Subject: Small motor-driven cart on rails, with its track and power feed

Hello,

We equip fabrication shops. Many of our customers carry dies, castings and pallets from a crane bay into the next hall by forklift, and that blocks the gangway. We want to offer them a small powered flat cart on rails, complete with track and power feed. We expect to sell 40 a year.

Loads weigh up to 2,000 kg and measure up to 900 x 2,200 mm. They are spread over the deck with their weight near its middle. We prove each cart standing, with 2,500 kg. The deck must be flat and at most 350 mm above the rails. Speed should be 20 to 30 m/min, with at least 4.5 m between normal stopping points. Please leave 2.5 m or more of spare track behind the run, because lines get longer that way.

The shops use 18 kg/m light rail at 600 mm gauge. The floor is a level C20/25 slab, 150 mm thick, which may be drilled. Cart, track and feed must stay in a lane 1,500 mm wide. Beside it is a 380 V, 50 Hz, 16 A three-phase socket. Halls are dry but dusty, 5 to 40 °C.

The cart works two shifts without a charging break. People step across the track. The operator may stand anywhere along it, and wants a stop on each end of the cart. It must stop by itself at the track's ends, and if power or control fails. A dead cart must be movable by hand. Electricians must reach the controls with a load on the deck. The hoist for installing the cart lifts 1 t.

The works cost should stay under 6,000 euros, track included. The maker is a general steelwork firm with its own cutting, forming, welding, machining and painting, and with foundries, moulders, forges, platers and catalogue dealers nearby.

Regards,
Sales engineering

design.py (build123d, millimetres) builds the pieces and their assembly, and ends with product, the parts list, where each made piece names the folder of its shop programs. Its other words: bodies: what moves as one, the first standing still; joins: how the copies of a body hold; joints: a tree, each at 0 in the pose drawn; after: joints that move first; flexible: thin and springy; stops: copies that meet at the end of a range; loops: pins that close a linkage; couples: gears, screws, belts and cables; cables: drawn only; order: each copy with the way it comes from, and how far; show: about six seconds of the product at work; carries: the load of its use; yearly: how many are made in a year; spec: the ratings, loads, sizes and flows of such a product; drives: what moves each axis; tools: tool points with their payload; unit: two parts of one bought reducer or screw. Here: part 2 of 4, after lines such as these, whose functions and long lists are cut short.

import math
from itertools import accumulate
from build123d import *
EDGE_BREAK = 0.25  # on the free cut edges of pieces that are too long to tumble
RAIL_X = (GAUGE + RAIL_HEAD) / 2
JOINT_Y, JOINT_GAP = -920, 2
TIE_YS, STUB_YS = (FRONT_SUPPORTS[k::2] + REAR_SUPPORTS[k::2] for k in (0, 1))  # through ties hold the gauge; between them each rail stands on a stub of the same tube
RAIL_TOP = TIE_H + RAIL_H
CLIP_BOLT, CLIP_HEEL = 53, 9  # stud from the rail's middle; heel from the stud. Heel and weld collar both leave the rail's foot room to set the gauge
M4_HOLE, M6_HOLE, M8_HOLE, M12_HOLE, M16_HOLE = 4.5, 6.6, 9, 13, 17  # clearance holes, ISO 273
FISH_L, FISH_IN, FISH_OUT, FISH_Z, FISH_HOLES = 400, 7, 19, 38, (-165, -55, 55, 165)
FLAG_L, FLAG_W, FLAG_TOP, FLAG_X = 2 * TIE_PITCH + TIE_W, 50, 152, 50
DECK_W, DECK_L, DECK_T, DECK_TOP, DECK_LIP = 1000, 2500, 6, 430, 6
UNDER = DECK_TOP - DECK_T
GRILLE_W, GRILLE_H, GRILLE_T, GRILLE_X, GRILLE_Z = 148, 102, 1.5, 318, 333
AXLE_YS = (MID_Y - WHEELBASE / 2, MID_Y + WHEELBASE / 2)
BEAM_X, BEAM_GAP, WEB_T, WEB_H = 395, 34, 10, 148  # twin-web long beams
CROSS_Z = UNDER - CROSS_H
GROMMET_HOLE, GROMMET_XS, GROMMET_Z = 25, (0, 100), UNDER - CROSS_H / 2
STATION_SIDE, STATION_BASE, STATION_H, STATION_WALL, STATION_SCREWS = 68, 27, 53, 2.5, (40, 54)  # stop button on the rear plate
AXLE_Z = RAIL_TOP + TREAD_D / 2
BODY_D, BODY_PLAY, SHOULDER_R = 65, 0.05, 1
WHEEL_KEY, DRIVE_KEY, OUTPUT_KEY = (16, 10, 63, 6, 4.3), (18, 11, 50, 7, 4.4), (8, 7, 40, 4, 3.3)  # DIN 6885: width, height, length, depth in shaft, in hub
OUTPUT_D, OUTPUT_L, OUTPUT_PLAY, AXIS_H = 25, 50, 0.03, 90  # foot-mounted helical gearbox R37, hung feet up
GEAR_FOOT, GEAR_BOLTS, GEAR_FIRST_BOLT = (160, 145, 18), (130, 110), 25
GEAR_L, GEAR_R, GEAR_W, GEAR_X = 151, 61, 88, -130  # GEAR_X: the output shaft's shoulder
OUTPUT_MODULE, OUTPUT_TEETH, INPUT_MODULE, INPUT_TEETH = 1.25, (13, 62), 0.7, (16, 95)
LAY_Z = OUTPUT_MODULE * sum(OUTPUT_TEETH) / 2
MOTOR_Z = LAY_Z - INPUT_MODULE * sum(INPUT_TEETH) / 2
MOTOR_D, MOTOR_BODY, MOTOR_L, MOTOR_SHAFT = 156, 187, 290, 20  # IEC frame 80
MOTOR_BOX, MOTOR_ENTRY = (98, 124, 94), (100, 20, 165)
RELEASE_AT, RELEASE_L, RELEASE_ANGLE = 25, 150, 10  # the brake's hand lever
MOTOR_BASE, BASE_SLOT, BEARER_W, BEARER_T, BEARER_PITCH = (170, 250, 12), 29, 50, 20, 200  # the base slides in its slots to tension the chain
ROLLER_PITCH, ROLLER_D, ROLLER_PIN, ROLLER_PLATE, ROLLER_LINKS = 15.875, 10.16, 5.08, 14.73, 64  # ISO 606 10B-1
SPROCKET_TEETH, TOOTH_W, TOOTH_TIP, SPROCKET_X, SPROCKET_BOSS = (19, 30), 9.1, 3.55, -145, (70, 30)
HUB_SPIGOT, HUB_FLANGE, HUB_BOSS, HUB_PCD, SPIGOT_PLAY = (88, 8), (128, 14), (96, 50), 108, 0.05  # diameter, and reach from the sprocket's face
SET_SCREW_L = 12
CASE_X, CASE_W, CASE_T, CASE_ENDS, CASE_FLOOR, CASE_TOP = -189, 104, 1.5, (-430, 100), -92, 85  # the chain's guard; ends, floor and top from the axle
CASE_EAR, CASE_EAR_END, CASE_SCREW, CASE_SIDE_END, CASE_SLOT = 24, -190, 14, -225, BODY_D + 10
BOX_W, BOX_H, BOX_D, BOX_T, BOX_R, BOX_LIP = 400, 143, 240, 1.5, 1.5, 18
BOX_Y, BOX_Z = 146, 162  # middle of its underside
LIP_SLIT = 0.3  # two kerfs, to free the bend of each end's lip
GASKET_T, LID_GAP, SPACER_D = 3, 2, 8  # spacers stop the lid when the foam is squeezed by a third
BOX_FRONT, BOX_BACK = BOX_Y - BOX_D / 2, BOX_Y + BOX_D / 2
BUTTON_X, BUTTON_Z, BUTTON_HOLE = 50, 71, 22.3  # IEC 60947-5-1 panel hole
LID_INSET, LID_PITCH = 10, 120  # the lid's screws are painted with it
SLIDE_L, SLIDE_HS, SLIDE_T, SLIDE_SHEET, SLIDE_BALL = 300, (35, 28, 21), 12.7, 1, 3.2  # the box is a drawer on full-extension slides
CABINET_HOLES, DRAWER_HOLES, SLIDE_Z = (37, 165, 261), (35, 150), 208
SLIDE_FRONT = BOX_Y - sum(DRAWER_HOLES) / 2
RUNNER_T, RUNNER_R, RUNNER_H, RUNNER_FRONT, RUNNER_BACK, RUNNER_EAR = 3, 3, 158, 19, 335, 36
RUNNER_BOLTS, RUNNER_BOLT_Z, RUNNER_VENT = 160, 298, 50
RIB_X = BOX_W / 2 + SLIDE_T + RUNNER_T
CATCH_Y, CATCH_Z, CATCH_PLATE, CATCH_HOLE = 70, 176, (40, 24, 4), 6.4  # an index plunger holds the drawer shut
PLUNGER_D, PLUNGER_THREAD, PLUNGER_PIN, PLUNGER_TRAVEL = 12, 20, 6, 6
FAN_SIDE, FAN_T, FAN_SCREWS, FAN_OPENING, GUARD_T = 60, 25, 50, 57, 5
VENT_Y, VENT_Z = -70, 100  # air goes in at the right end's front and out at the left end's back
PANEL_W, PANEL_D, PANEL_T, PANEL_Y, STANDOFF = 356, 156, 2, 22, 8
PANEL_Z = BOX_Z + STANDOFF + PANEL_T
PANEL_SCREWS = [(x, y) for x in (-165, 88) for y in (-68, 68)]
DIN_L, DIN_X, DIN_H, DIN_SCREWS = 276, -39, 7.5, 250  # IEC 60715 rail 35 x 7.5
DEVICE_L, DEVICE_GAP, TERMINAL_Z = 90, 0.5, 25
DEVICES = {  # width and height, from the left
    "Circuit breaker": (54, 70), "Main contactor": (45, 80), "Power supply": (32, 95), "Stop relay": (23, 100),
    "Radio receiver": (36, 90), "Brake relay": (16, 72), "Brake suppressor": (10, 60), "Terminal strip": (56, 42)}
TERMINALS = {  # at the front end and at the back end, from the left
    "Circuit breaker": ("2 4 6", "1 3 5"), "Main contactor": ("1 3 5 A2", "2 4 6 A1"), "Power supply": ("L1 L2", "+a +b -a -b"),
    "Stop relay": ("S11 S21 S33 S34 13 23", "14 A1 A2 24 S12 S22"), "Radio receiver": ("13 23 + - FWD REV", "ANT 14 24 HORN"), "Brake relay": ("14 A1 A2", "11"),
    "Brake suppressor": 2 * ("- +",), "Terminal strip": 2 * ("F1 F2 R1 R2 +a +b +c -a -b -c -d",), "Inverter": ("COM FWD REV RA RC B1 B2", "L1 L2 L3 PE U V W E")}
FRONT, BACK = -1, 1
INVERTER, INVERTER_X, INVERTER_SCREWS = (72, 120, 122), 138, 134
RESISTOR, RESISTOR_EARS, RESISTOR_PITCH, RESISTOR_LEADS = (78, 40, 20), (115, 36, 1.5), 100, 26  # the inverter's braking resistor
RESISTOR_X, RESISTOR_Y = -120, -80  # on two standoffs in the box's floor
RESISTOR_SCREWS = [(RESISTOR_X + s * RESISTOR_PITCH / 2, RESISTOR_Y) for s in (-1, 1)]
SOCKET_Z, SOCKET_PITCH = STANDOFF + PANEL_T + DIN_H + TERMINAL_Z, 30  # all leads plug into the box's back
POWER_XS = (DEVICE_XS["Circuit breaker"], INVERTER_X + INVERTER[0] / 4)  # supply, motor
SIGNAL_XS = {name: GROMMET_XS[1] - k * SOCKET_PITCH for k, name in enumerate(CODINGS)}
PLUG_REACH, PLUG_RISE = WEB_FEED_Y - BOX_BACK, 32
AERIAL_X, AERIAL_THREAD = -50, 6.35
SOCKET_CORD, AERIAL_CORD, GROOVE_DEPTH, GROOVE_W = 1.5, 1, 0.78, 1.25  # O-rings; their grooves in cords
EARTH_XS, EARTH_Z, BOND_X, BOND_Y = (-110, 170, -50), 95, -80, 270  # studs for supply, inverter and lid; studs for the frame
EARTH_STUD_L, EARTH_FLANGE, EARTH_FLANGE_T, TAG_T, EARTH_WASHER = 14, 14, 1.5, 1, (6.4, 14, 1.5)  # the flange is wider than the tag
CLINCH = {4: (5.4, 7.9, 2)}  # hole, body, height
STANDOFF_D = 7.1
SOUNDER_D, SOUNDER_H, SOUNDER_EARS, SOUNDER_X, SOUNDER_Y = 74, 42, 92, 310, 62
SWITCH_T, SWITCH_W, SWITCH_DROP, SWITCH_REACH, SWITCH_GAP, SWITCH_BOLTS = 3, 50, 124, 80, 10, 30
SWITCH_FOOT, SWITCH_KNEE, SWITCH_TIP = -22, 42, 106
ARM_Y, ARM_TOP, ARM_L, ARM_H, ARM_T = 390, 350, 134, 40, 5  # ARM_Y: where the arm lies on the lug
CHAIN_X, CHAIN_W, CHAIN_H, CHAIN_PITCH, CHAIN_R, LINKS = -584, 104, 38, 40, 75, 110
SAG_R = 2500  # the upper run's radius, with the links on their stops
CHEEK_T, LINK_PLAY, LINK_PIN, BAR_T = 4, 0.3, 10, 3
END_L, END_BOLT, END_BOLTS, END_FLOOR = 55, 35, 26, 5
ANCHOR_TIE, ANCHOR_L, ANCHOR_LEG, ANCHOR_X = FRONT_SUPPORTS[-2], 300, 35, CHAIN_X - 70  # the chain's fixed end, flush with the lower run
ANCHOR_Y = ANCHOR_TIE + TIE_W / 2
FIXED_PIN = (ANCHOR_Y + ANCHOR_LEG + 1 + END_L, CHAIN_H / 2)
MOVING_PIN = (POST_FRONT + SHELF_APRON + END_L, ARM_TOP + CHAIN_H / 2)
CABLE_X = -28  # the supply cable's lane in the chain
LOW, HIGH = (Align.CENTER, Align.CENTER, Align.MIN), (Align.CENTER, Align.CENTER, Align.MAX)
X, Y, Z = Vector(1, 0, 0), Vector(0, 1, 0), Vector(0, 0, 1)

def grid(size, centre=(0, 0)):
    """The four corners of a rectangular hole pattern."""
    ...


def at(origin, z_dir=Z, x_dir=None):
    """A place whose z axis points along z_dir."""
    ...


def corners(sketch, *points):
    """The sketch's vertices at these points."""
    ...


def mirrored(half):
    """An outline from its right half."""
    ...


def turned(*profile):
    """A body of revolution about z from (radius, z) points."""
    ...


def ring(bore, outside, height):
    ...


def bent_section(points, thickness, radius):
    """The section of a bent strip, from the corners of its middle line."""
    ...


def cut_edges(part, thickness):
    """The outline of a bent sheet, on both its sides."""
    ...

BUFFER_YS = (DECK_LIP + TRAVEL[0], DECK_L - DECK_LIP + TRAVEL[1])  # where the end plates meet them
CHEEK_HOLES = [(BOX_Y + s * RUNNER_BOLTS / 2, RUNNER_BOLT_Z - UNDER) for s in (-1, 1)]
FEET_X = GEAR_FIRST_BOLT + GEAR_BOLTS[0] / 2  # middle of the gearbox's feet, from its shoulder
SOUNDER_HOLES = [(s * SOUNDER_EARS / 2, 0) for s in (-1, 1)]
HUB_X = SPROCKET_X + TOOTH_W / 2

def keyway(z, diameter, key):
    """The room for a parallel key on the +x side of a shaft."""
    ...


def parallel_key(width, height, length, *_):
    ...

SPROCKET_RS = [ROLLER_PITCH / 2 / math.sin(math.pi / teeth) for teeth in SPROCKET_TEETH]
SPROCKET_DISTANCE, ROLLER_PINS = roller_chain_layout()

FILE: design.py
def sprocket(teeth, radius):
    """ISO 606 teeth, centred on z = 0; a gap points along +x."""
    seat, flank, angle = 0.505 * ROLLER_D, 0.12 * ROLLER_D * (teeth + 2), math.radians(70 - 45 / teeth)
    x, y, tip, side = radius - seat * math.cos(angle), seat * math.sin(angle), radius + TOOTH_TIP, TOOTH_W / 2
    with BuildSketch() as gap:
        with BuildLine():
            root = ThreePointArc((x, -y), (radius - seat, 0), (x, y))
            flanks = [JernArc(root @ end, (root % end) * way, flank, way * math.degrees(0.8 * ROLLER_D / flank)) for end, way in ((0, -1), (1, 1))]
            Line(flanks[0] @ 1, flanks[1] @ 1)
        make_face()
    with BuildPart() as wheel:
        add(turned((0, -side), (tip - 8, -side), (tip, 2 - side), (tip, side - 2), (tip - 8, side), (0, side)))
        with BuildSketch():
            with PolarLocations(0, teeth):
                add(gap.sketch)
        extrude(amount=TOOTH_W, both=True, mode=Mode.SUBTRACT)
    return wheel.part


def hub_keyway(bore, key, length):
    with BuildPart() as slot:
        Box(bore / 2 + key[4], key[0], length, align=(Align.MIN, Align.CENTER, Align.CENTER))
    return slot.part


SPROCKET_SET_Z, HUB_SET_Z = SPROCKET_BOSS[1] / 2, (HUB_FLANGE[1] + HUB_BOSS[1]) / 2  # set screws: one on the key, one at a right angle to it


def make_motor_sprocket():
    diameter, length = SPROCKET_BOSS
    with BuildPart() as wheel:
        add(sprocket(SPROCKET_TEETH[0], SPROCKET_RS[0]))
        Cylinder(diameter / 2, length - TOOTH_W / 2, align=LOW)
        Hole(OUTPUT_D / 2)
        add(hub_keyway(OUTPUT_D, OUTPUT_KEY, 2 * length), mode=Mode.SUBTRACT)
        with Locations(*[at(Z * SPROCKET_SET_Z, way) for way in (X, Y)]):
            Cylinder(4, diameter, align=LOW, mode=Mode.SUBTRACT)  # M8
    return wheel.part


def make_axle_sprocket():
    with BuildPart() as wheel:
        add(sprocket(SPROCKET_TEETH[1], SPROCKET_RS[1]))
        Hole(HUB_SPIGOT[0] / 2)
        with PolarLocations(HUB_PCD / 2, 4, 45):
            Hole(M8_HOLE / 2)
    return wheel.part


def make_sprocket_hub():
    """The plate sprocket sits on the spigot, against the flange at z = 0."""
    bore, spigot, flange, boss = BODY_D / 2, (HUB_SPIGOT[0] - SPIGOT_PLAY) / 2, HUB_FLANGE[0] / 2, HUB_BOSS[0] / 2
    nose, back, end = -HUB_SPIGOT[1], HUB_FLANGE[1], HUB_BOSS[1]
    with BuildPart() as hub:
        with BuildSketch(Plane.XZ) as section:
            Polygon((bore, nose), (spigot, nose), (spigot, 0), (flange, 0), (flange, back), (boss, back), (boss, end), (bore, end), align=None)
            chamfer(corners(section, (bore, nose), (spigot, nose), (flange, 0), (boss, end), (bore, end)), 1)
        revolve(axis=Axis.Z)
        add(hub_keyway(BODY_D, DRIVE_KEY, 2 * end), mode=Mode.SUBTRACT)
        with PolarLocations(HUB_PCD / 2, 4, 45):
            Hole(4)  # M8
        with Locations(*[at(Z * HUB_SET_Z, way) for way in (X, Y)]):
            Cylinder(4, 2 * boss, align=LOW, mode=Mode.SUBTRACT)  # M8
    return hub.part


def make_motor_base():
    width, length, thickness = MOTOR_BASE
    with BuildPart() as base:
        with BuildSketch():
            RectangleRounded(width, length, 10)
            with GridLocations(GEAR_BOLTS[0], BEARER_PITCH, 2, 2):
                SlotOverall(BASE_SLOT, M12_HOLE, rotation=90, mode=Mode.SUBTRACT)
        extrude(amount=thickness)
        with GridLocations(*GEAR_BOLTS, 2, 2):
            Hole(M8_HOLE / 2)
    return base.part


CASE_EAR_Y, CASE_GAP = AXIS_H + MOTOR_BASE[2] - CASE_T / 2, 2 * CASE_T  # the gap frees the bends at each corner
CASE_HOLES = [s * BEARER_PITCH / 2 - SPROCKET_DISTANCE for s in (-1, 1)]


def axle_slot():
    """Open at the top, so that the guard goes on from below."""
    with BuildSketch() as slot:
        with Locations((0, CASE_TOP / 2)):
            SlotCenterToCenter(CASE_TOP, CASE_SLOT, rotation=90)
    return slot.sketch


def make_chain_guard():
    """A pan round the axle at the origin: its outer wall, both ends, its floor, and an ear that is screwed under the motor bearers."""
    front, rear = CASE_ENDS
    with BuildPart() as guard:
        with BuildSketch(Plane.XZ.offset(-CASE_TOP)):
            add(bent_section([(front, CASE_W), (front, 0), (rear, 0), (rear, CASE_W)], CASE_T, CASE_T))
        extrude(amount=CASE_TOP - CASE_FLOOR - CASE_GAP)
        for line, end in (([(CASE_FLOOR, CASE_W), (CASE_FLOOR, 0), (0, 0)], rear - CASE_GAP), ([(0, 0), (CASE_EAR_Y, 0), (CASE_EAR_Y, -CASE_EAR)], CASE_EAR_END)):
            with BuildSketch(Plane.YZ.offset(front + CASE_GAP)):
                add(bent_section(line, CASE_T, CASE_T))
            extrude(amount=end - front - CASE_GAP)
        extrude(axle_slot(), amount=CASE_T, both=True, mode=Mode.SUBTRACT)
        chamfer([edge for edge in cut_edges(guard, CASE_T) if edge.center().Z < CASE_W - CASE_T or edge.center().X < CASE_SIDE_END], EDGE_BREAK)  # but for the seam to its side
        with Locations(*[at((x, CASE_EAR_Y, -CASE_SCREW), Y) for x in CASE_HOLES]):
            Hole(M6_HOLE / 2)
    return guard.part


def make_chain_guard_side():
    """The inner wall, from the gearbox back."""
    with BuildPart() as side:
        with BuildSketch():
            with Locations((CASE_SIDE_END, CASE_TOP)):
                Rectangle(CASE_ENDS[1] + CASE_T / 2 - CASE_SIDE_END, CASE_TOP - CASE_FLOOR + CASE_T / 2, align=(Align.MIN, Align.MAX))
            add(axle_slot(), mode=Mode.SUBTRACT)
        extrude(amount=CASE_T)
    return side.part


# ---------------------------------------------------------------- Brake gearmotor, bought as one unit
GEAR_WALL, MESH = 7, 0.15  # the gears are drawn as their pitch bodies
# Places along the unit, from the output shaft's shoulder
OUTPUT_FACE, INPUT_FACE = (50, 72), (104, 122)
NOSE_BEARING, LAY_BEARING, WALL_BEARINGS = (8, 24), (34, 46), (78, 92)


def gear_case(inset):
    with BuildSketch() as outline:
        Circle(GEAR_R - inset)
        Rectangle(GEAR_W - 2 * inset, AXIS_H - inset, align=(Align.CENTER, Align.MIN))
    return outline.sketch


def make_gearbox_housing():
    with BuildPart() as housing:
        with BuildSketch(Plane.YZ.offset(NOSE_BEARING[0])):
            add(gear_case(0))
        extrude(amount=GEAR_L - NOSE_BEARING[0])
        with Locations((FEET_X, 0, AXIS_H)):
            Box(*GEAR_FOOT, align=HIGH)
            with GridLocations(*GEAR_BOLTS, 2, 2):
                Hole(M8_HOLE / 2, GEAR_FOOT[2])
        with Locations(at((1, 0, 0), X)):
            Cylinder(38, NOSE_BEARING[0], align=LOW)  # seal housing
        with Locations(at((GEAR_L, 0, MOTOR_Z), -X)):
            Cylinder(60, 12, align=LOW)  # motor flange
        with Locations(at((FEET_X, GEAR_W / 2, 58), Y), at((FEET_X, 0, 2 - GEAR_R), -Z)):
            add(hexagon(14, 7))  # breather and drain plug
        for start, end in ((LAY_BEARING[1] + 1, WALL_BEARINGS[0] - 1), (WALL_BEARINGS[1] + 4, GEAR_L - GEAR_WALL)):
            with BuildSketch(Plane.YZ.offset(start)):
                add(gear_case(GEAR_WALL))
            extrude(amount=end - start, mode=Mode.SUBTRACT)
        for radius, z, start, end in ((15.3, 0, 0, NOSE_BEARING[0]), (31.05, 0, NOSE_BEARING[0] - 0.1, OUTPUT_FACE[0]), (23.55, 0, OUTPUT_FACE[1], WALL_BEARINGS[1] + 0.1),
                                      (16.05, LAY_Z, LAY_BEARING[0] - 0.1, INPUT_FACE[0]), (16, MOTOR_Z, INPUT_FACE[1], GEAR_L)):
            with Locations(at((start, 0, z), X)):
                Cylinder(radius, end - start, align=LOW, mode=Mode.SUBTRACT)
    return housing.part


def stepped_shaft(start, *steps):
    """A shaft along z from each step's radius and far end."""
    nears = [start, *(end for _, end in steps)]
    return turned((0, start), *(point for (radius, end), near in zip(steps, nears) for point in ((radius, near), (radius, end))), (0, nears[-1]))


def make_output_shaft():
    wheel = OUTPUT_MODULE * OUTPUT_TEETH[1] / 2 - MESH
    with BuildPart() as shaft:
        add(stepped_shaft(-OUTPUT_L, ((OUTPUT_D - OUTPUT_PLAY) / 2, 0), (15, NOSE_BEARING[0]), (31, NOSE_BEARING[1]), (17, OUTPUT_FACE[0]), (wheel, OUTPUT_FACE[1]), (15, WALL_BEARINGS[0]), (23.5, WALL_BEARINGS[1])))
        chamfer(shaft.edges().group_by(Axis.Z)[0], 1)
        add(keyway(-OUTPUT_L / 2, OUTPUT_D, OUTPUT_KEY), mode=Mode.SUBTRACT)
    return shaft.part


def make_output_key():
    return parallel_key(*OUTPUT_KEY)


def make_lay_shaft():
    """The output pinion between two bearings, and the input wheel."""
    pinion, wheel = OUTPUT_MODULE * OUTPUT_TEETH[0] / 2 - MESH, INPUT_MODULE * INPUT_TEETH[1] / 2 - MESH
    return stepped_shaft(LAY_BEARING[0], (16, LAY_BEARING[1]), (pinion, WALL_BEARINGS[0]), (16, WALL_BEARINGS[1]), (10, INPUT_FACE[0]), (wheel, INPUT_FACE[1]))


# The motor's z runs from its flange to its tail.
CORE, CORE_D, AIR_GAP_D, MOTOR_BEARINGS = (60, 140), 125, 80, (12, MOTOR_BODY - 16)


def make_motor_housing():
    side, reach, middle = MOTOR_BOX
    with BuildPart() as housing:
        add(turned((0, 0), (60, 0), (60, 12), (56, 14), (56, 26), (74, 32), (74, 44), (69, 44), (69, MOTOR_BODY - 20), (72, MOTOR_BODY - 20), (72, MOTOR_BODY), (0, MOTOR_BODY)))
        with BuildSketch(Plane.XY.offset(44)):
            with PolarLocations(MOTOR_D / 2 - 5, 28):
                Rectangle(10, 3)
        extrude(amount=MOTOR_BODY - 64)  # fins
        with Locations((reach - 8, 0, middle)):
            Box(reach - 68, side, side, align=(Align.MAX, Align.CENTER, Align.CENTER))  # terminal box
            Box(8, side + 4, side + 4, align=(Align.MIN, Align.CENTER, Align.CENTER))
        with Locations(*[(MOTOR_ENTRY[0], s * MOTOR_ENTRY[1], middle + side / 2) for s in (-1, 1)]):
            add(hexagon(24, MOTOR_ENTRY[2] - middle - side / 2))  # glands
            Cylinder(5.5, side / 2, mode=Mode.SUBTRACT)
        with Locations((0, 0, MOTOR_BEARINGS[0] + 22)):
            Cylinder(CORE_D / 2, MOTOR_BEARINGS[1] - MOTOR_BEARINGS[0] - 24, align=LOW, mode=Mode.SUBTRACT)
        with Locations((0, 0, MOTOR_BEARINGS[0])):
            Cylinder(23.5, MOTOR_BEARINGS[1] - MOTOR_BEARINGS[0] + 14, align=LOW, mode=Mode.SUBTRACT)
        Hole(MOTOR_SHAFT / 2 + 0.3)
    return housing.part


def make_motor_stator():
    low, high = CORE
    bore, outside = AIR_GAP_D / 2 + 0.3, CORE_D / 2
    return turned((bore, low), (bore + 3, low), (bore + 3, low - 20), (outside - 6, low - 20), (outside - 6, low), (outside, low), (outside, high), (outside - 6, high), (outside - 6, high + 20), (bore + 3, high + 20), (bore + 3, high), (bore, high))


def make_motor_rotor():
    r, pinion, tip = MOTOR_SHAFT / 2, INPUT_MODULE * INPUT_TEETH[0] / 2 - MESH, INPUT_FACE[0] - GEAR_L
    front, back = MOTOR_BEARINGS[0] + 14.1, MOTOR_BEARINGS[1] - 0.1
    return turned((0, tip), (pinion, tip), (pinion, tip + 20), (r, tip + 20), (r, front), (r + 3, front), (r + 3, CORE[0]), (AIR_GAP_D / 2, CORE[0]), (AIR_GAP_D / 2, CORE[1]), (r + 3, CORE[1]), (r + 3, back), (r, back), (r, MOTOR_L - 20), (0, MOTOR_L - 20))


def make_motor_bearing():
    return ring(MOTOR_SHAFT + 0.06, 47, 14)  # 6204


def make_brake_disc():
    r = MOTOR_SHAFT / 2
    return turned((r, 0.1), (39, 0.1), (39, 7), (15, 7), (15, 20), (r, 20))


def make_brake_magnet():
    with BuildPart() as magnet:
        add(turned((15.5, 7.1), (51, 7.1), (51, 13), (49, 13), (49, 14), (51.5, 14), (51.5, 42), (50.5, 43), (15.5, 43)))  # armature and coil body
        with PolarLocations(45, 3, 90):
            Cylinder(4.5, 48, align=LOW)  # sleeves and screws
        with Locations(*[at(Y * s * 45 + Z * RELEASE_AT, s * Y) for s in (-1, 1)]):
            Cylinder(4.05, 10, align=LOW, mode=Mode.SUBTRACT)  # for the release lever
    return magnet.part


def make_release_lever():
    """A yoke that turns on two pins and draws the armature off the disc."""
    with BuildPart() as lever:
        with BuildSketch():
            Circle(59)
            Circle(55, mode=Mode.SUBTRACT)
            with Locations((8, 0)):
                Rectangle(MOTOR_D, MOTOR_D, align=(Align.MIN, Align.CENTER), mode=Mode.SUBTRACT)
        extrude(amount=6, both=True)
        with Locations(*[at(Y * s * 45.2, s * Y) for s in (-1, 1)]):
            Cylinder(4, 12, align=LOW)
        with Locations(at((-RELEASE_L, 0, 0), X)):
            Cylinder(5, RELEASE_L - 57, align=LOW)
            Cylinder(9, 40, align=LOW)  # grip
    return lever.part


def make_motor_fan():
    with BuildPart() as fan:
        Cylinder(16, 26, align=LOW)
        Cylinder(62, 3, align=LOW)
        with PolarLocations(40, 7):
            Box(50, 3, 26, align=LOW)
        Hole(MOTOR_SHAFT / 2)
    return fan.part


def make_fan_cowl():
    length = MOTOR_L - MOTOR_BODY + 20
    with BuildPart() as cowl:
        Cylinder(MOTOR_D / 2, length, align=HIGH)
        fillet(cowl.edges().group_by(Axis.Z)[-1], 8)
        with Locations((0, 0, -2)):
            Cylinder(MOTOR_D / 2 - 3, length, align=HIGH, mode=Mode.SUBTRACT)
        with Locations((0, 0, -length)), PolarLocations(MOTOR_D / 2 - 4, 4, 45):
            Box(4, 10, 16, align=LOW)  # lugs on the end shield
        with BuildSketch():
            for radius in (58, 48, 38, 28, 18):
                Circle(radius + 3)
                Circle(radius - 3, mode=Mode.SUBTRACT)
            with PolarLocations(0, 3):
                Rectangle(MOTOR_D, 6, mode=Mode.SUBTRACT)
        extrude(amount=-2, mode=Mode.SUBTRACT)  # air inlet
        with Locations((-MOTOR_D / 2, 0, MOTOR_BODY + RELEASE_AT - MOTOR_L + 7)):
            Box(12, 12, 26, mode=Mode.SUBTRACT)  # slot for the release lever
    return cowl.part


# ---------------------------------------------------------------- Control box
BOX_LINE = mirrored([(BOX_D / 2 - BOX_LIP, BOX_H - BOX_T / 2), (BOX_D / 2 - BOX_T / 2, BOX_H - BOX_T / 2), (BOX_D / 2 - BOX_T / 2, BOX_T / 2)])
LIP_DROP, END_LIP_L = BOX_R + 2 * BOX_T, BOX_D - 2 * (BOX_LIP + LIP_SLIT)
END_LINE = [(-BOX_T / 2, BOX_T), (-BOX_T / 2, BOX_H - BOX_T / 2), (-BOX_LIP, BOX_H - BOX_T / 2)]
FLOOR_HOLES = [(x, y + PANEL_Y, STANDOFF_D) for x, y in PANEL_SCREWS] + [(x, y, STANDOFF_D) for x, y in RESISTOR_SCREWS]
FRONT_HOLES = [(s * BUTTON_X, BUTTON_Z, BUTTON_HOLE) for s in (-1, 1)]
BACK_HOLES = [(x, SOCKET_Z, 20.3) for x in POWER_XS] + [(x, SOCKET_Z, 12.3) for x in SIGNAL_XS.values()] + [(AERIAL_X, SOCKET_Z, 6.7)]
VENT_SCREWS, DRAWER_YS = grid((FAN_SCREWS, FAN_SCREWS)), [SLIDE_FRONT + hole for hole in DRAWER_HOLES]
END_HOLES = [(VENT_Y, VENT_Z, FAN_OPENING), *((VENT_Y + y, VENT_Z + z, M4_HOLE) for y, z in VENT_SCREWS), *((y - BOX_Y, SLIDE_Z - BOX_Z, CLINCH[4][0]) for y in DRAWER_YS)]
LONG_LID_SCREWS = [((k - 1.5) * LID_PITCH, s * (BOX_D / 2 - LID_INSET)) for s in (-1, 1) for k in range(4)]
LID_SCREWS = [(s * (BOX_W / 2 - LID_INSET), 0) for s in (-1, 1)] + LONG_LID_SCREWS


def make_control_box():
    """Front, floor and back in one fold, with lips for the lid."""
    with BuildPart() as box:
        with BuildSketch(Plane.YZ):
            add(bent_section(BOX_LINE, BOX_T, BOX_R))
        extrude(amount=BOX_W / 2, both=True)
        for x, y, diameter in FLOOR_HOLES:
            with Locations((x, y, BOX_T)):
                Hole(diameter / 2, BOX_T)
        for way, holes in ((-1, FRONT_HOLES), (1, BACK_HOLES)):
            for x, z, diameter in holes:
                with Locations(at((x, way * BOX_D / 2, z), way * Y)):
                    Hole(diameter / 2, BOX_T)
        with Locations(*[(x, y, BOX_H) for x, y in LONG_LID_SCREWS]):
            Hole(CLINCH[4][0] / 2, BOX_T)
    return box.part


def box_end_wall():
    """Fills the fold's inside; the notch relieves the lip's bend."""
    # The slits beside the lip are drawn open; the weld closes them and is ground flush
    with BuildSketch() as wall:
        with Locations((0, BOX_H / 2)):
            RectangleRounded(BOX_D - 2 * BOX_T, BOX_H - 2 * BOX_T, BOX_R)
        with Locations((0, BOX_H)):
            Rectangle(BOX_D - 2 * BOX_LIP, 2 * LIP_DROP, mode=Mode.SUBTRACT)
    return wall.sketch


def make_box_end():
    with BuildPart() as end:
        with BuildSketch(Plane.XZ):
            add(bent_section(END_LINE, BOX_T, BOX_R))
        extrude(amount=END_LIP_L / 2, both=True)
        with BuildSketch(Plane.YZ):
            add(box_end_wall())
        extrude(amount=-BOX_T)
        with Locations((-LID_INSET, 0, BOX_H)):
            Hole(CLINCH[4][0] / 2, BOX_T)
        for y, z, diameter in END_HOLES:
            with Locations(at((0, y, z), X)):
                Hole(diameter / 2, BOX_T)
    return end.part


def make_catch_plate():
    """Welded on the box's right end, for the plunger's pin."""
    with BuildPart() as plate:
        with BuildSketch():
            RectangleRounded(*CATCH_PLATE[:2], 3)
            Circle(CATCH_HOLE / 2, mode=Mode.SUBTRACT)
        extrude(amount=CATCH_PLATE[2])
    return plate.part


def make_box_lid():
    with BuildPart() as lid:
        with BuildSketch():
            RectangleRounded(BOX_W, BOX_D, 2)
            with Locations(*LID_SCREWS):
                Circle(2.5, mode=Mode.SUBTRACT)
        extrude(amount=BOX_T)
        chamfer([edge for face in lid.faces().filter_by(Axis.Z) for edge in face.outer_wire().edges()], EDGE_BREAK)
    return lid.part


def make_lid_gasket():
    with BuildPart() as gasket:
        with BuildSketch():
            RectangleRounded(BOX_W - BOX_T, BOX_D - BOX_T, 2)
            RectangleRounded(BOX_W - 2 * BOX_LIP, BOX_D - 2 * BOX_LIP, 4, mode=Mode.SUBTRACT)
            with Locations(*LID_SCREWS):
                Circle(SPACER_D / 2, mode=Mode.SUBTRACT)
        extrude(amount=GASKET_T)
    return gasket.part


# A runner's x lies along the track, and its z points outward from the cheek's face; side is -1 for the left one.
RUNNER_LINE = [(RUNNER_BACK, -RUNNER_T / 2), (RUNNER_FRONT + RUNNER_T / 2, -RUNNER_T / 2), (RUNNER_FRONT + RUNNER_T / 2, RUNNER_EAR)]
RUNNER_Z, CABINET_YS = BOX_Z + RUNNER_H / 2, [SLIDE_FRONT + hole for hole in CABINET_HOLES]


def runner_holes(side):
    """For the screws into the cheek, for the air and, on the right, for the plunger."""
    holes = [*((y, RUNNER_BOLT_Z, M6_HOLE) for y, _ in CHEEK_HOLES), (BOX_Y + side * VENT_Y, BOX_Z + VENT_Z, RUNNER_VENT), *([(CATCH_Y, CATCH_Z, M12_HOLE)] if side > 0 else [])]
    return [(y, side * (z - RUNNER_Z), diameter) for y, z, diameter in holes]


def runner_taps(side):
    return [(y, side * (SLIDE_Z - RUNNER_Z)) for y in CABINET_YS]


def runner(side):
    """Carries a slide; its ear closes the opening beside the box."""
    with BuildPart() as part:
        with BuildSketch(Plane.XZ):
            add(bent_section(RUNNER_LINE, RUNNER_T, RUNNER_R))
        extrude(amount=RUNNER_H / 2, both=True)
        chamfer(cut_edges(part, RUNNER_T), EDGE_BREAK)
        for x, y, diameter in runner_holes(side):
            with Locations((x, y)):
                Hole(diameter / 2)
        with Locations(*runner_taps(side)):
            Hole(2)  # M4
    return part.part


def make_left_runner():
    return runner(-1)


def make_right_runner():
    return runner(1)


# A slide's front end is at x = 0 and it opens toward +x; its z runs from the runner to the box.
STOP_TAB, TAB_X = 4, -14  # each rail's tab meets the next one's after half the length
BALL_Z, BALL_YS = 7.6, [(outer + inner) / 4 - SLIDE_SHEET / 2 for outer, inner in zip(SLIDE_HS, SLIDE_HS[1:])]


def slide_rail(height, web, lip, curl, back, front):
    """A channel whose edges turn in over the balls."""
    way, half = math.copysign(SLIDE_SHEET, lip - web), height / 2
    edge = [(half - SLIDE_SHEET - curl, lip), (half - SLIDE_SHEET - curl, lip - way), (half - SLIDE_SHEET, lip - way)] if curl else [(half - SLIDE_SHEET, lip)]
    with BuildPart() as part:
        with BuildSketch(Plane.YZ.offset(back)):
            Polygon(*mirrored([(half, web), (half, lip), *edge, (half - SLIDE_SHEET, web + way)]), align=None)
        extrude(amount=front - back)
    return part.part


def ball_rows(x, y, length, play=0):
    """A row of balls along each edge, drawn as a bar"""
    with BuildPart() as rows:
        with Locations(*[at((x, s * y, BALL_Z), X) for s in (-1, 1)]):
            Cylinder(SLIDE_BALL / 2 + play, length)
    return rows.part


def slide_tab(front, low, high):
    with BuildPart() as tab:
        with Locations((front, 6.5, low)):
            Box(STOP_TAB, STOP_TAB, high - low, align=(Align.MAX, Align.CENTER, Align.MIN))
    return tab.part


def make_slide_cabinet_rail():
    with BuildPart() as part:
        add(slide_rail(SLIDE_HS[0], 0, SLIDE_T - 1.8, 1.5, -SLIDE_L, 0))
        add(ball_rows(-SLIDE_L / 2, BALL_YS[0], SLIDE_L, 0.05), mode=Mode.SUBTRACT)
        with Locations((SLIDE_SHEET / 2 - SLIDE_L, 0)):
            Box(SLIDE_SHEET, SLIDE_HS[0] / 3, SLIDE_T - 3, align=LOW)  # stop at the back
        add(slide_tab(TAB_X + STOP_TAB, SLIDE_SHEET, 3.2))
        with Locations(*[(-x, 0) for x in CABINET_HOLES]):
            Hole(M4_HOLE / 2)
    return part.part


def make_slide_middle_rail():
    with BuildPart() as part:
        add(slide_rail(SLIDE_HS[1], 3.4, SLIDE_T - 1.4, 1.5, SLIDE_SHEET - SLIDE_L, -1))
        with Locations((1.5 * SLIDE_SHEET - SLIDE_L, 0, 3.4)):
            Box(SLIDE_SHEET, SLIDE_HS[2], 5, align=LOW)  # stop at the back
        add(slide_tab(TAB_X - SLIDE_L / 2, 1.2, 3.4))
        add([ball_rows(-share * SLIDE_L, y, 0.44 * SLIDE_L) for share, y in zip((0.74, 0.26), BALL_YS)])
        with Locations(*[(-x, 0) for x in CABINET_HOLES]):
            Hole(4)  # lets the runner's screws through
    return part.part


def make_slide_catch():
    """The middle rail's sprung stop, which is pressed aside to take the drawer out; its spring arm isn't drawn"""
    return slide_tab(TAB_X + STOP_TAB, 3.4 + SLIDE_SHEET, 8)


def make_slide_drawer_rail():
    with BuildPart() as part:
        add(slide_rail(SLIDE_HS[2], SLIDE_T, 5.2, 0, 2 * SLIDE_SHEET - SLIDE_L, 0))
        add(slide_tab(TAB_X - SLIDE_L / 2, 5.2, SLIDE_T - SLIDE_SHEET))
        add(ball_rows(-SLIDE_L / 2, BALL_YS[1], SLIDE_L, 0.05), mode=Mode.SUBTRACT)
        with Locations(*[(-x, 0) for x in DRAWER_HOLES]):
            Hole(M4_HOLE / 2)
    return part.part


def make_plunger_body():
    with BuildPart() as body:
        add(screw(PLUNGER_D, PLUNGER_THREAD, hexagon(14, 7)))
        Hole(PLUNGER_PIN / 2 + 0.03)
    return body.part

def make_plunger_pin():
    r, tip = PLUNGER_PIN / 2, -PLUNGER_THREAD - PLUNGER_TRAVEL
    with BuildPart() as pin:
        with BuildSketch(Plane.XZ) as section:
            Polygon((0, tip), (r - 0.5, tip), (r, tip + 0.5), (r, 7.3), (7.5, 7.3), (7.5, 16), (12.5, 21), (12.5, 31.3), (0, 31.3), align=None)
            fillet(corners(section, (12.5, 31.3)), 7)
        revolve(axis=Axis.Z)
    return pin.part


PANEL_NUTS = [(DIN_X + s * DIN_SCREWS / 2, 0) for s in (-1, 1)] + [(INVERTER_X, s * INVERTER_SCREWS / 2) for s in (-1, 1)]


def make_mounting_plate():
    with BuildPart() as plate:
        with BuildSketch():
            RectangleRounded(PANEL_W, PANEL_D, 4)
            with Locations(*PANEL_SCREWS):
                Circle(2.25, mode=Mode.SUBTRACT)
            with Locations(*PANEL_NUTS):
                Circle(CLINCH[4][0] / 2, mode=Mode.SUBTRACT)
        extrude(amount=PANEL_T)
    return plate.part


SWITCH_LINE = [(SWITCH_FOOT, SWITCH_T / 2), (SWITCH_KNEE, SWITCH_T / 2), (SWITCH_KNEE, SWITCH_T / 2 - SWITCH_DROP), (SWITCH_TIP, SWITCH_T / 2 - SWITCH_DROP)]
SWITCH_SLOT, SWITCH_HOLE = (16, M6_HOLE), 30.5


def make_switch_bracket():
    with BuildPart() as bracket:
        with BuildSketch(Plane.XZ):
            add(bent_section(SWITCH_LINE, SWITCH_T, SWITCH_T))
        extrude(amount=SWITCH_W / 2, both=True)
        with BuildSketch():
            with GridLocations(0, SWITCH_BOLTS, 1, 2):
                SlotOverall(*SWITCH_SLOT)
        extrude(amount=SWITCH_T, mode=Mode.SUBTRACT)
        with Locations((SWITCH_REACH, 0, 0)):
            Hole(SWITCH_HOLE / 2)
    return bracket.part


# ---------------------------------------------------------------- Bought electrics
def make_din_rail():
    with BuildPart() as hat:
        with BuildSketch(Plane.YZ):
            Polygon(*mirrored([(13.5, 0), (13.5, DIN_H - 1), (17.5, DIN_H - 1), (17.5, DIN_H), (12.5, DIN_H), (12.5, 1)]), align=None)
        extrude(amount=DIN_L / 2, both=True)
        with GridLocations(DIN_SCREWS, 0, 2, 1):
            Hole(2.25)
    return hat.part


def terminal_xs(name, way):
    """Each terminal's place across that end of a device."""
    width, marks = INVERTER[0] if name == "Inverter" else DEVICES[name][0], TERMINALS[name][way == BACK].split()
    return {mark: (k - (len(marks) - 1) / 2) * width / len(marks) for k, mark in enumerate(marks)}


def din_device(name):
    """Stands on the rail's top at z = 0; sprung claws hook under the rail's lips."""
    width, height = DEVICES[name]
    shoulder = min(height - 6, 48)
    with BuildPart() as device:
        with BuildSketch(Plane.YZ):
            Polygon(*mirrored([(17.55, 0), (17.55, -1.05), (17, -1.05), (18.6, -4), (19.2, -4), (19.2, 0), (DEVICE_L / 2, 0), (DEVICE_L / 2, shoulder), (24, shoulder), (22, height)]), align=None)
        extrude(amount=width / 2, both=True)
        for way in (FRONT, BACK):
            xs = terminal_xs(name, way).values()
            radius = min(3, width / len(xs) / 2 - 0.7)
            with Locations(*[at((x, way * DEVICE_L / 2, TERMINAL_Z), way * Y) for x in xs]):
                Hole(radius, 8)
            with Locations(*[(x, way * (DEVICE_L / 2 - 8), shoulder) for x in xs]):
                Hole(radius, 3)  # terminal screws
        with Locations((0, 0, height)):
            Box(width - 6, 16, 2, align=HIGH, mode=Mode.SUBTRACT)  # window for the lever or lamps
    return device.part


def make_circuit_breaker():
    with BuildPart() as breaker:
        add(din_device("Circuit breaker"))
        width, height = DEVICES["Circuit breaker"]
        with Locations((0, 3, height - 2)):
            Box(width - 10, 6, 10, align=LOW)  # lever
    return breaker.part


def make_main_contactor():
    return din_device("Main contactor")


def make_power_supply():
    return din_device("Power supply")


def make_stop_relay():
    return din_device("Stop relay")


def make_radio_receiver():
    return din_device("Radio receiver")


def make_brake_relay():
    return din_device("Brake relay")


def make_brake_suppressor():
    return din_device("Brake suppressor")


def make_terminal_strip():
    return din_device("Terminal strip")


def make_inverter():
    width, length, height = INVERTER
    with BuildPart() as inverter:
        Box(width, length, height, align=LOW)
        fillet(inverter.edges().group_by(Axis.Z)[-1], 4)
        Box(24, INVERTER_SCREWS + 12, 3, align=LOW)  # mounting ears
        with GridLocations(0, INVERTER_SCREWS, 1, 2):
            Hole(2.25)
        with Locations((0, 0, 4)), GridLocations(8, 0, 8, 1):
            Box(4, length, 18, align=LOW, mode=Mode.SUBTRACT)  # heat sink
        with Locations((0, -25, height)):
            Box(46, 22, 2, align=HIGH, mode=Mode.SUBTRACT)  # display
        with Locations((0, 10, height)), GridLocations(16, 16, 3, 2):
            Hole(5, 1)  # keys
        with Locations(*[at((x, way * length / 2, DIN_H + TERMINAL_Z), way * Y) for way in (FRONT, BACK) for x in terminal_xs("Inverter", way).values()]):
            Hole(3, 8)
    return inverter.part


RESISTOR_OUTLETS = [(RESISTOR[0] / 2, s * RESISTOR_LEADS / 2, RESISTOR[2] / 2) for s in (1, -1)]


def make_braking_resistor():
    with BuildPart() as resistor:
        Box(*RESISTOR, align=LOW)
        chamfer(resistor.edges().filter_by(Axis.X).group_by(Axis.Z)[-1], 3)
        Box(*RESISTOR_EARS, align=LOW)
        with GridLocations(RESISTOR_PITCH, 0, 2, 1):
            Hole(M4_HOLE / 2)
        with Locations(*[at(outlet, X) for outlet in RESISTOR_OUTLETS]):
            Hole(1.5, 8)  # for the leads
    return resistor.part


def fan_outline():
    with BuildSketch() as outline:
        RectangleRounded(FAN_SIDE, FAN_SIDE, 4)
        with Locations(*VENT_SCREWS):
            Circle(2.15, mode=Mode.SUBTRACT)
    return outline.sketch


def make_box_fan():
    # Frame and rotor are drawn as one body
    with BuildPart() as fan:
        extrude(fan_outline(), amount=FAN_T)
        Hole(FAN_OPENING / 2)
        Cylinder(15.5, FAN_T - 0.5, align=LOW)
        with PolarLocations(22, 3):
            Box(14, 4, 3, align=LOW)  # struts
        with Locations((0, 0, FAN_T / 2 + 1.5)), PolarLocations(20, 7):
            Box(12, 1, 20, rotation=(30, 0, 0))  # blades
    return fan.part


def make_filter_guard():
    # The mat behind the bars isn't drawn
    with BuildPart() as guard:
        extrude(fan_outline(), amount=GUARD_T)
        with BuildSketch():
            Circle(FAN_OPENING / 2)
            with GridLocations(0, 5, 1, 11):
                Rectangle(FAN_SIDE, 1.5, mode=Mode.SUBTRACT)
        extrude(amount=GUARD_T, mode=Mode.SUBTRACT)
    return guard.part


def button_body(collar, rise):
    """Collar in front of the panel at z = 0, barrel through it."""
    return turned((0, -13), (11, -13), (11, 0), (collar / 2, 0), (collar / 2, rise - 1.5), (collar / 2 - 1.5, rise), (9.15, rise), (9.15, -4), (0, -4))


def make_stop_button_body():
    return button_body(38, 11)


def make_stop_button_head():
    with BuildPart() as head:
        with BuildSketch(Plane.XZ) as section:
            Polygon((0, 2), (9, 2), (9, 16.5), (20, 16.5), (20, 28), (13, 28), (12, 26), (10, 26), (9, 27.5), (0, 27.5), align=None)
            fillet(corners(section, (20, 28)), 4)
            fillet(corners(section, (20, 16.5)), 2)
        revolve(axis=Axis.Z)
    return head.part


def make_reset_button_body():
    return button_body(38, 6)


def make_reset_button_head():
    with BuildPart() as head:
        with BuildSketch(Plane.XZ) as section:
            Polygon((0, 1), (9, 1), (9, 10.5), (18, 10.5), (18, 16), (0, 16), align=None)
            fillet(corners(section, (18, 16)), 3)
        revolve(axis=Axis.Z)
    return head.part


def button_nut():
    with BuildPart() as nut:
        add(ring(22, 29, 6))
        with PolarLocations(14.5, 12):
            Hole(1.4)
    return nut.part


def contact_block(poles):
    with BuildPart() as block:
        with Locations((0, 0, -13)):
            Box(30, 30, 6, align=HIGH)
        with Locations((0, 0, -19)), GridLocations(10, 0, poles, 1):
            Box(9.7, 38, 28, align=HIGH)
        with Locations((0, 0, -47)), GridLocations(10, 24, poles, 2):
            Cylinder(2.5, 10, mode=Mode.SUBTRACT)
    return block.part


def make_stop_contacts():
    return contact_block(2)


def make_reset_contacts():
    return contact_block(1)


def station_shell(height):
    """Half of the rear stop button's case, with its floor at z = 0."""
    with BuildPart() as shell:
        with BuildSketch():
            RectangleRounded(STATION_SIDE, STATION_SIDE, 5)
        extrude(amount=height)
        with BuildSketch(Plane.XY.offset(math.copysign(STATION_WALL, height))):
            RectangleRounded(STATION_SIDE - 2 * STATION_WALL, STATION_SIDE - 2 * STATION_WALL, 5 - STATION_WALL)
        extrude(amount=height, mode=Mode.SUBTRACT)
    return shell.part


def make_stop_station_base():
    with BuildPart() as base:
        add(station_shell(STATION_BASE))
        Hole(10.2)  # the cable comes in from behind
        with GridLocations(*STATION_SCREWS, 2, 2):
            Hole(M4_HOLE / 2)
    return base.part


def make_stop_station_lid():
    """With the button's body and its two contacts; the lid's four captive screws aren't drawn"""
    with BuildPart() as lid:
        add(station_shell(STATION_BASE - STATION_H))
        fillet(lid.edges().group_by(Axis.Z)[-1], 2)
        Hole(11)
        add(button_body(30, 11))
        with Locations((0, 0, -13)):
            Box(20, 38, 20, align=HIGH)  # contacts
    return lid.part


def o_ring(bore, cord):
    with BuildPart() as seal:
        Torus((bore + cord) / 2, cord / 2)
    return seal.part


def seal_groove(bore, cord):
    return ring(bore, bore + 2 * GROOVE_W * cord, GROOVE_DEPTH * cord)


def panel_socket(thread, spanner):
    """IEC 61076-2: the M12 x 1 nose is outside the panel at z = 0, the fixing thread goes through it."""
    with BuildPart() as socket:
        add(turned((0, -8), (thread / 2, -8), (thread / 2, 0), (6, 0), (6, 13.5), (5.5, 14), (0, 14)))
        add(hexagon(spanner, 4))
        add(seal_groove(thread, SOCKET_CORD), mode=Mode.SUBTRACT)
    return socket.part


def angled_plug(diameter):
    """Keyed, with its coupling nut on the socket's nose; the cable leaves along +x."""
    r = diameter / 2
    with BuildPart() as plug:
        add(turned((6, 5), (r + 1, 5), (r + 1, 19), (r, 20), (r, PLUG_REACH + r - 2), (r - 2, PLUG_REACH + r), (0, PLUG_REACH + r), (0, 14), (6, 14)))
        with Locations(at((0, 0, PLUG_REACH), X)):
            Cone(r - 0.5, r - 2.5, PLUG_RISE, align=LOW)
    return plug.part


def cable_gland():
    thread, spanner, height, bore = 20, 25, 27, 12.4
    with BuildPart() as body:
        add(turned((0, -8), (thread / 2, -8), (thread / 2, 0), (0.48 * spanner, 0), (0.48 * spanner, 0.75 * height), (bore / 2 + 1.5, height), (0, height)))
        add(hexagon(spanner, 0.22 * height))
        with Locations((0, 0, 0.3 * height)):
            add(hexagon(spanner, 0.35 * height))
        Hole(bore / 2)
    return body.part


def make_aerial():
    with BuildPart() as aerial:
        add(turned((0, -10), (AERIAL_THREAD / 2, -10), (AERIAL_THREAD / 2, 0), (5.5, 0), (5.5, 14), (3.5, 50), (2, 52), (0, 52)))
        add(seal_groove(AERIAL_THREAD, AERIAL_CORD), mode=Mode.SUBTRACT)
    return aerial.part


def make_earth_tag():
    with BuildPart() as tag:
        with BuildSketch():
            Circle(6)
            Rectangle(14, 5, align=(Align.MAX, Align.CENTER))
            Circle(3.2, mode=Mode.SUBTRACT)
        extrude(amount=TAG_T)
        with Locations(at((-12, 0, 3), -X)):
            Cylinder(2.8, 10, align=LOW)
    return tag.part


def make_sounder():
    r = SOUNDER_D / 2
    with BuildPart() as sounder:
        add(turned((0, 0), (r, 0), (r, SOUNDER_H), (r - 3, SOUNDER_H), (14, 16), (10, 16), (8, SOUNDER_H - 8), (0, SOUNDER_H - 6)))
        with BuildSketch():
            SlotCenterToCenter(SOUNDER_EARS, 14)
            with Locations(*SOUNDER_HOLES):
                Circle(2.25, mode=Mode.SUBTRACT)
        extrude(amount=3)
    return sounder.part


def make_proximity_switch():
    """Sensing face at z = 0, M30 barrel, keyed M12 plug on top."""
    return turned((0, 0), (14, 0), (15, 1), (15, 58), (7, 62), (7, 70), (7.5, 70), (7.5, 88), (4, 98), (0, 98))


def make_supply_plug():
    """IEC 60309 plug, 16 A, 3 poles and earth; the cable enters at z = 0."""
    with BuildPart() as plug:
        add(turned((0, 6), (6.2, 6), (6.2, 0), (12, 0), (18, 26), (24, 34), (29, 80), (31, 84), (31, 92), (25, 92), (25, 128), (22.5, 128), (22.5, 94), (0, 94)))
        with Locations((0, 0, 94)), PolarLocations(13, 4):
            Cylinder(2.5, 30, align=LOW)
    return plug.part


def grommet(hole, bore, panel):
    lip = hole / 2 + 1.5
    return turned((bore / 2, -2), (lip - 1, -2), (lip, 0), (hole / 2, 0), (hole / 2, panel), (lip, panel), (lip - 1, panel + 2), (bore / 2, panel + 2))


# ---------------------------------------------------------------- Drag chain, bought; +z is the inside of its bend
LINK_R = CHAIN_H / 2
INNER_X = CHAIN_W / 2 - 2 * CHEEK_T - LINK_PLAY  # half the room inside


def link_cheek(pin, far, clear=None):
    """A side plate, round about its own pin and hollowed round the next link's."""
    with BuildSketch() as cheek:
        with Locations((pin, 0)):
            Circle(LINK_R)
        with Locations(((pin + far) / 2, 0)):
            Rectangle(abs(far - pin), CHAIN_H)
        if clear is not None:
            with Locations((clear, 0)):
                Circle(LINK_R + LINK_PLAY, mode=Mode.SUBTRACT)
    return cheek.sketch


def chain_sides(socket, stud, pin_y):
    """Both sides: the outer plate has the socket at y = 0, the inner plate the pin."""
    with BuildPart() as side:
        with BuildSketch(Plane.YZ.offset(CHAIN_W / 2 - CHEEK_T)):
            add(socket)
        extrude(amount=CHEEK_T)
        with BuildSketch(Plane.YZ.offset(INNER_X)):
            add(stud)
        extrude(amount=CHEEK_T)
        with BuildSketch(Plane.YZ.offset(INNER_X)):
            add(socket)
            add(stud, mode=Mode.INTERSECT)
        extrude(amount=2 * CHEEK_T)
        if pin_y != 0:
            with Locations(at((0, 0, 0), X)):
                Hole(LINK_PIN / 2 + 0.15)
        if pin_y is not None:
            with Locations(at((INNER_X, pin_y, 0), X)):
                Cylinder(LINK_PIN / 2, CHAIN_W / 2 - INNER_X - 1, align=LOW)
        mirror(about=Plane.YZ)
    return side.part


def make_chain_link():
    # The stops in each hinge, which set the bend radius and carry the upper run, aren't drawn
    middle = CHAIN_PITCH / 2
    with BuildPart() as link:
        add(chain_sides(link_cheek(0, CHAIN_PITCH - 10, CHAIN_PITCH), link_cheek(CHAIN_PITCH, 10, 0), CHAIN_PITCH))
        with Locations((0, middle, LINK_R - BAR_T / 2), (0, middle, BAR_T / 2 - LINK_R)):
            Box(2 * INNER_X, 18, BAR_T)  # crossbars
        with Locations((0, middle, BAR_T / 2 - LINK_R)):
            Box(2 * (INNER_X - LINK_PLAY), 32, BAR_T)  # the outer one is nearly closed
        with Locations((0, middle, 0)):
            Box(3, 12, CHAIN_H)  # divider
    return link.part


def chain_end(way, sides):
    with BuildPart() as end:
        add(sides)
        with Locations((0, way * (END_L + LINK_R + 3) / 2, LINK_R)):
            Box(2 * INNER_X, END_L - LINK_R - 3, END_FLOOR, align=HIGH)
        with Locations((0, way * END_BOLT, 0)), GridLocations(END_BOLTS, 0, 2, 1):
            Hole(M6_HOLE / 2)
    return end.part


def make_moving_chain_end():
    with BuildPart() as end:
        add(chain_end(1, chain_sides(link_cheek(0, END_L), link_cheek(END_L, 10, 0) & link_cheek(0, END_L), None)))
        with Locations((0, END_L - 6, BAR_T / 2 - LINK_R)):
            Box(2 * INNER_X, 12, BAR_T)
    return end.part


def make_fixed_chain_end():
    with BuildPart() as end:
        add(chain_end(-1, chain_sides(link_cheek(-END_L, -10, 0) & link_cheek(0, -END_L), link_cheek(0, -END_L), 0)))
        with Locations((0, -END_BOLT, LINK_R)), GridLocations(END_BOLTS, 0, 2, 1):
            CounterSinkHole(M6_HOLE / 2, SUNK_HEAD / 2, counter_sink_angle=90)  # the upper run glides over the screws
    return end.part


def make_cable_clamp():
    """P-clip for a 12 mm cable; the screw is at the origin."""
    with BuildPart() as clip:
        with BuildSketch(Plane.XZ):
            with Locations((CABLE_X + END_BOLTS / 2, 8.8)):
                Circle(8.8)
            with Locations((CABLE_X + END_BOLTS / 2, 0)):
                Rectangle(7.5 - CABLE_X - END_BOLTS / 2, 2, align=(Align.MIN, Align.MIN))
            with Locations((CABLE_X + END_BOLTS / 2, 8.8)):
                Circle(6, mode=Mode.SUBTRACT)
        extrude(amount=7.5, both=True)
        Hole(3.2)
    return clip.part


def chain_headings(travel):
    """Each link's angle from +y, with the cart at that place: floor run, loop, and the upper run, which sags until it glides at the lower run's height."""
    length, steepest = LINKS * CHAIN_PITCH, math.acos((SAG_R - CHAIN_R + CHAIN_H) / (SAG_R + CHAIN_R))

    def lay(start, dip):
        """The loop turns on past level by dip; what is over the steepest dip is laid flat."""
        loop_end, angles, y, z = start + CHAIN_R * (math.pi + min(dip, steepest)), [], *FIXED_PIN
        curvature = ((start, 1 / CHAIN_R), (loop_end, -1 / CHAIN_R - 1 / SAG_R), (loop_end + SAG_R * steepest, 1 / SAG_R), (loop_end + SAG_R * max(dip, steepest), -1 / SAG_R))
        swept = [sum(change * max(u - place, 0) ** 2 / 2 for place, change in curvature) for u in range(0, length + 1, CHAIN_PITCH)]
        for k in range(LINKS):
            angle = (swept[k + 1] - swept[k]) / CHAIN_PITCH
            angles.append(angle if k < LINKS - 1 else (angle + math.pi) / 2)
            y, z = y + CHAIN_PITCH * math.cos(angles[-1]), z + CHAIN_PITCH * math.sin(angles[-1])
        return angles, y - MOVING_PIN[0] - travel, z - MOVING_PIN[1]

    start, dip = (length - math.pi * CHAIN_R + MOVING_PIN[0] + travel - FIXED_PIN[0]) / 2, 0
    for _ in range(7):
        (angles, y, z), (_, y1, z1), (_, y2, z2) = lay(start, dip), lay(start + 0.1, dip), lay(start, dip + 1e-4)
        det = (y1 - y) * (z2 - z) - (y2 - y) * (z1 - z)
        start, dip = start - 0.1 * (y * (z2 - z) - z * (y2 - y)) / det, dip - 1e-4 * (z * (y1 - y) - y * (z1 - z)) / det
    return [math.degrees(a) for a in angles]


# ---------------------------------------------------------------- Standard fasteners
HEX = {4: (7, 2.8, 3.2), 6: (10, 4, 5.2), 8: (13, 5.3, 6.8), 12: (18, 7.5, 10.8), 16: (24, 10, 14.8)}  # across flats, head, nut
WASHERS = {6: (6.4, 12, 1.6), 8: (8.4, 16, 1.6), 12: (13, 24, 2.5), 16: (17, 30, 3)}
BUTTON_HEADS = {3: (5.7, 1.65, 2), 4: (7.6, 2.2, 2.5), 6: (10.5, 3.3, 4)}  # head, height, key
SUNK_HEAD, THIN_NUT = 13.44, (18, 6, 12)  # ISO 10642 M6; ISO 4035 M12: across flats, height, bore


def hexagon(flats, height, bore=0):
    with BuildPart() as prism:
        with BuildSketch():
            RegularPolygon(flats / 2, 6, major_radius=False)
            if bore:
                Circle(bore / 2, mode=Mode.SUBTRACT)
        extrude(amount=height)
    return prism.part


def screw(d, length, head, key=0, key_floor=0):
    with BuildPart() as part:
        add(turned((0, 0), (0, -length), (d / 2 - 0.5, -length), (d / 2, 0.5 - length), (d / 2, 0)))
        if head:
            add(head)
        if key:
            with Locations((0, 0, key_floor)):
                add(hexagon(key, 2 * d), mode=Mode.SUBTRACT)
    return part.part


def hex_bolt(d, length):
    return screw(d, length, hexagon(*HEX[d][:2]))


def hex_nut(d):
    return hexagon(HEX[d][0], HEX[d][2], d)


def washer(d):
    return ring(*WASHERS[d])


def cap_screw(d, length):
    head, key = {6: (10, 5), 8: (13, 6)}[d]
    return screw(d, length, turned((0, 0), (head / 2, 0), (head / 2, 0.9 * d), (0.45 * head, d), (0, d)), key, 0.45 * d)


def button_screw(d, length):
    head, height, key = BUTTON_HEADS[d]
    return screw(d, length, turned((0, 0), (head / 2, 0), (head / 2, 0.15 * height), (0.42 * head, 0.6 * height), (0.3 * head, height), (0, height)), key, 0.4 * height)


def make_anchor_screw():
    cone = SUNK_HEAD / 2 - 3
    return screw(6, 12, turned((0, 0), (0, -cone), (3, -cone), (SUNK_HEAD / 2, 0)), 4, -2.6)


def make_set_screw():
    return screw(8, SET_SCREW_L, None, 4, -3.9)


def nylon_insert_nut(d):
    flats, _, height = HEX[d]
    with BuildPart() as nut:
        add(hex_nut(d))
        add(turned((d / 2, height), (0.47 * flats, height), (0.4 * flats, height + 0.3 * d), (d / 2, height + 0.3 * d)))
    return nut.part


def clinch_nut(d):
    hole, body, height = CLINCH[d]
    return turned((d / 2, -0.9), (hole / 2, -0.9), (hole / 2, 0), (body / 2, 0), (body / 2, height), (d / 2, height))


def make_lid_nut():
    """A clinch nut with a closed end, so that no water follows the screw."""
    # The undercut that the sheet is pressed into isn't drawn
    hole = CLINCH[4][0]
    return turned((2, -1.4), (hole / 2, -1.4), (hole / 2, 0), (3.75, 0), (3.75, 5), (2.8, 6), (2.8, 10), (0, 11.2), (0, 7.5), (2, 7.5))


def make_earth_stud():
    flange = EARTH_FLANGE / 2
    return turned((0, 0), (flange, 0), (flange, EARTH_FLANGE_T), (3, EARTH_FLANGE_T), (3, EARTH_STUD_L - 0.6), (2.4, EARTH_STUD_L), (0, EARTH_STUD_L))


def make_earth_washer():
    """A conical spring washer, 2 high when free, which the nut presses flat."""
    return ring(*EARTH_WASHER)


# ---------------------------------------------------------------- Where each copy stands
SIDES = (-1, 1)
ENDS = [(side, y) for y in AXLE_YS for side in SIDES]  # axle ends: front left, front right, rear left, rear right
CLIPS = [(side * RAIL_X + way * CLIP_BOLT, y, way) for y in TIE_YS + STUB_YS for side in SIDES for way in SIDES]
FISH_BOLTS = [(side, JOINT_Y + y) for side in SIDES for y in FISH_HOLES]
END_STOPS = [at((side * RAIL_X, y, RAIL_TOP), Z, way * X) for y, way in zip(BUFFER_YS, SIDES) for side in SIDES]  # y points away from the cart
FLAGS = [(-FLAG_X, 0), (FLAG_X, 5)]  # x, and the first of the two ties that it stands on
SWITCHES = [(FLAG_X, -1), (-FLAG_X, 1)]  # x, and the side of the beam that it hangs on
SWITCH_Z = CROSS_Z - SWITCH_T - SWITCH_DROP
GEAR = Vector(GEAR_X, AXLE_YS[1] - SPROCKET_DISTANCE, AXLE_Z)
LAY, MOTOR, FEET = GEAR + Z * LAY_Z, GEAR + (GEAR_L, 0, MOTOR_Z), GEAR + (FEET_X, 0, AXIS_H)
BASE_BOLTS, BEARER_Z = grid((GEAR_BOLTS[0], BEARER_PITCH), (FEET.X, FEET.Y)), FEET.Z + MOTOR_BASE[2]
AXLE_SPROCKET, MOTOR_SPROCKET = at((SPROCKET_X, AXLE_YS[1], AXLE_Z), X), at((SPROCKET_X, GEAR.Y, AXLE_Z), -X, -Y)
HUB = at((HUB_X, AXLE_YS[1], AXLE_Z), X, Z)
STATION = Vector(0, DECK_L - DECK_LIP, GROMMET_Z)
SLIDES = [at((side * (RIB_X - RUNNER_T), SLIDE_FRONT, SLIDE_Z), -side * X, -Y) for side in SIDES]
VENTS = [at((side * BOX_W / 2, BOX_Y + side * VENT_Y, BOX_Z + VENT_Z), side * X) for side in SIDES]  # outlet, inlet
PLUNGER = Vector(RIB_X - RUNNER_T - THIN_NUT[1] - 0.2 + PLUNGER_THREAD, CATCH_Y, CATCH_Z)
BOX, PANEL = Vector(0, BOX_Y, BOX_Z), Vector(0, BOX_Y + PANEL_Y, PANEL_Z)
RESISTOR_AT = BOX + (RESISTOR_X, RESISTOR_Y, STANDOFF)
STOP, RESET = (Vector(side * BUTTON_X, BOX_FRONT, BOX_Z + BUTTON_Z) for side in SIDES)
WIRE_Z, LID_Z = BOX_Z + SOCKET_Z, BOX_Z + BOX_H + LID_GAP
EARTH_STUDS = [  # three in the box, then lid, the box's outside, frame, and the track's, which takes the building's earth conductor
    *(at((x, BOX_BACK - BOX_T, BOX_Z + EARTH_Z), -Y) for x in EARTH_XS), at((EARTH_XS[2], BOX_Y + BOX_D / 4, LID_Z), -Z),
    at((BOND_X, BOX_BACK, WIRE_Z), Y, -Z), at((BOND_X, BOND_Y, UNDER), -Z, -Y), Pos(ANCHOR_X + 2 * ANCHOR_L / 3, ANCHOR_Y + ANCHOR_LEG / 2, CHAIN_H)]
EARTHING = ("Earth stud", "Earth tag", "Earth washer", "Earth nut")
GRILLE, SOUNDER = Vector(GRILLE_X, DECK_LIP, GRILLE_Z), Vector(SOUNDER_X, SOUNDER_Y, GRILLE_Z)
WEB_XS = [side * BEAM_X + offset for side in SIDES for offset in (-BEAM_GAP / 2 - WEB_T, BEAM_GAP / 2)]
LANE, SUPPLY_TURN, SUPPLY_PLUG = CHAIN_X + CABLE_X, ANCHOR_Y - 110, Vector(CHAIN_X - 220, ANCHOR_Y + 20, 31)  # the lead turns back, so the plug lies clear of the chain
END_SCREW_XS, END_SCREW_Y, END_SCREW_Z = [CHAIN_X + side * END_BOLTS / 2 for side in SIDES], MOVING_PIN[0] - END_BOLT, ARM_TOP + END_FLOOR
HEADINGS = chain_headings(0)
PINS = [Vector(CHAIN_X, *FIXED_PIN)]
for heading in HEADINGS:
    PINS.append(PINS[-1] + Y.rotate(Axis.X, heading) * CHAIN_PITCH)
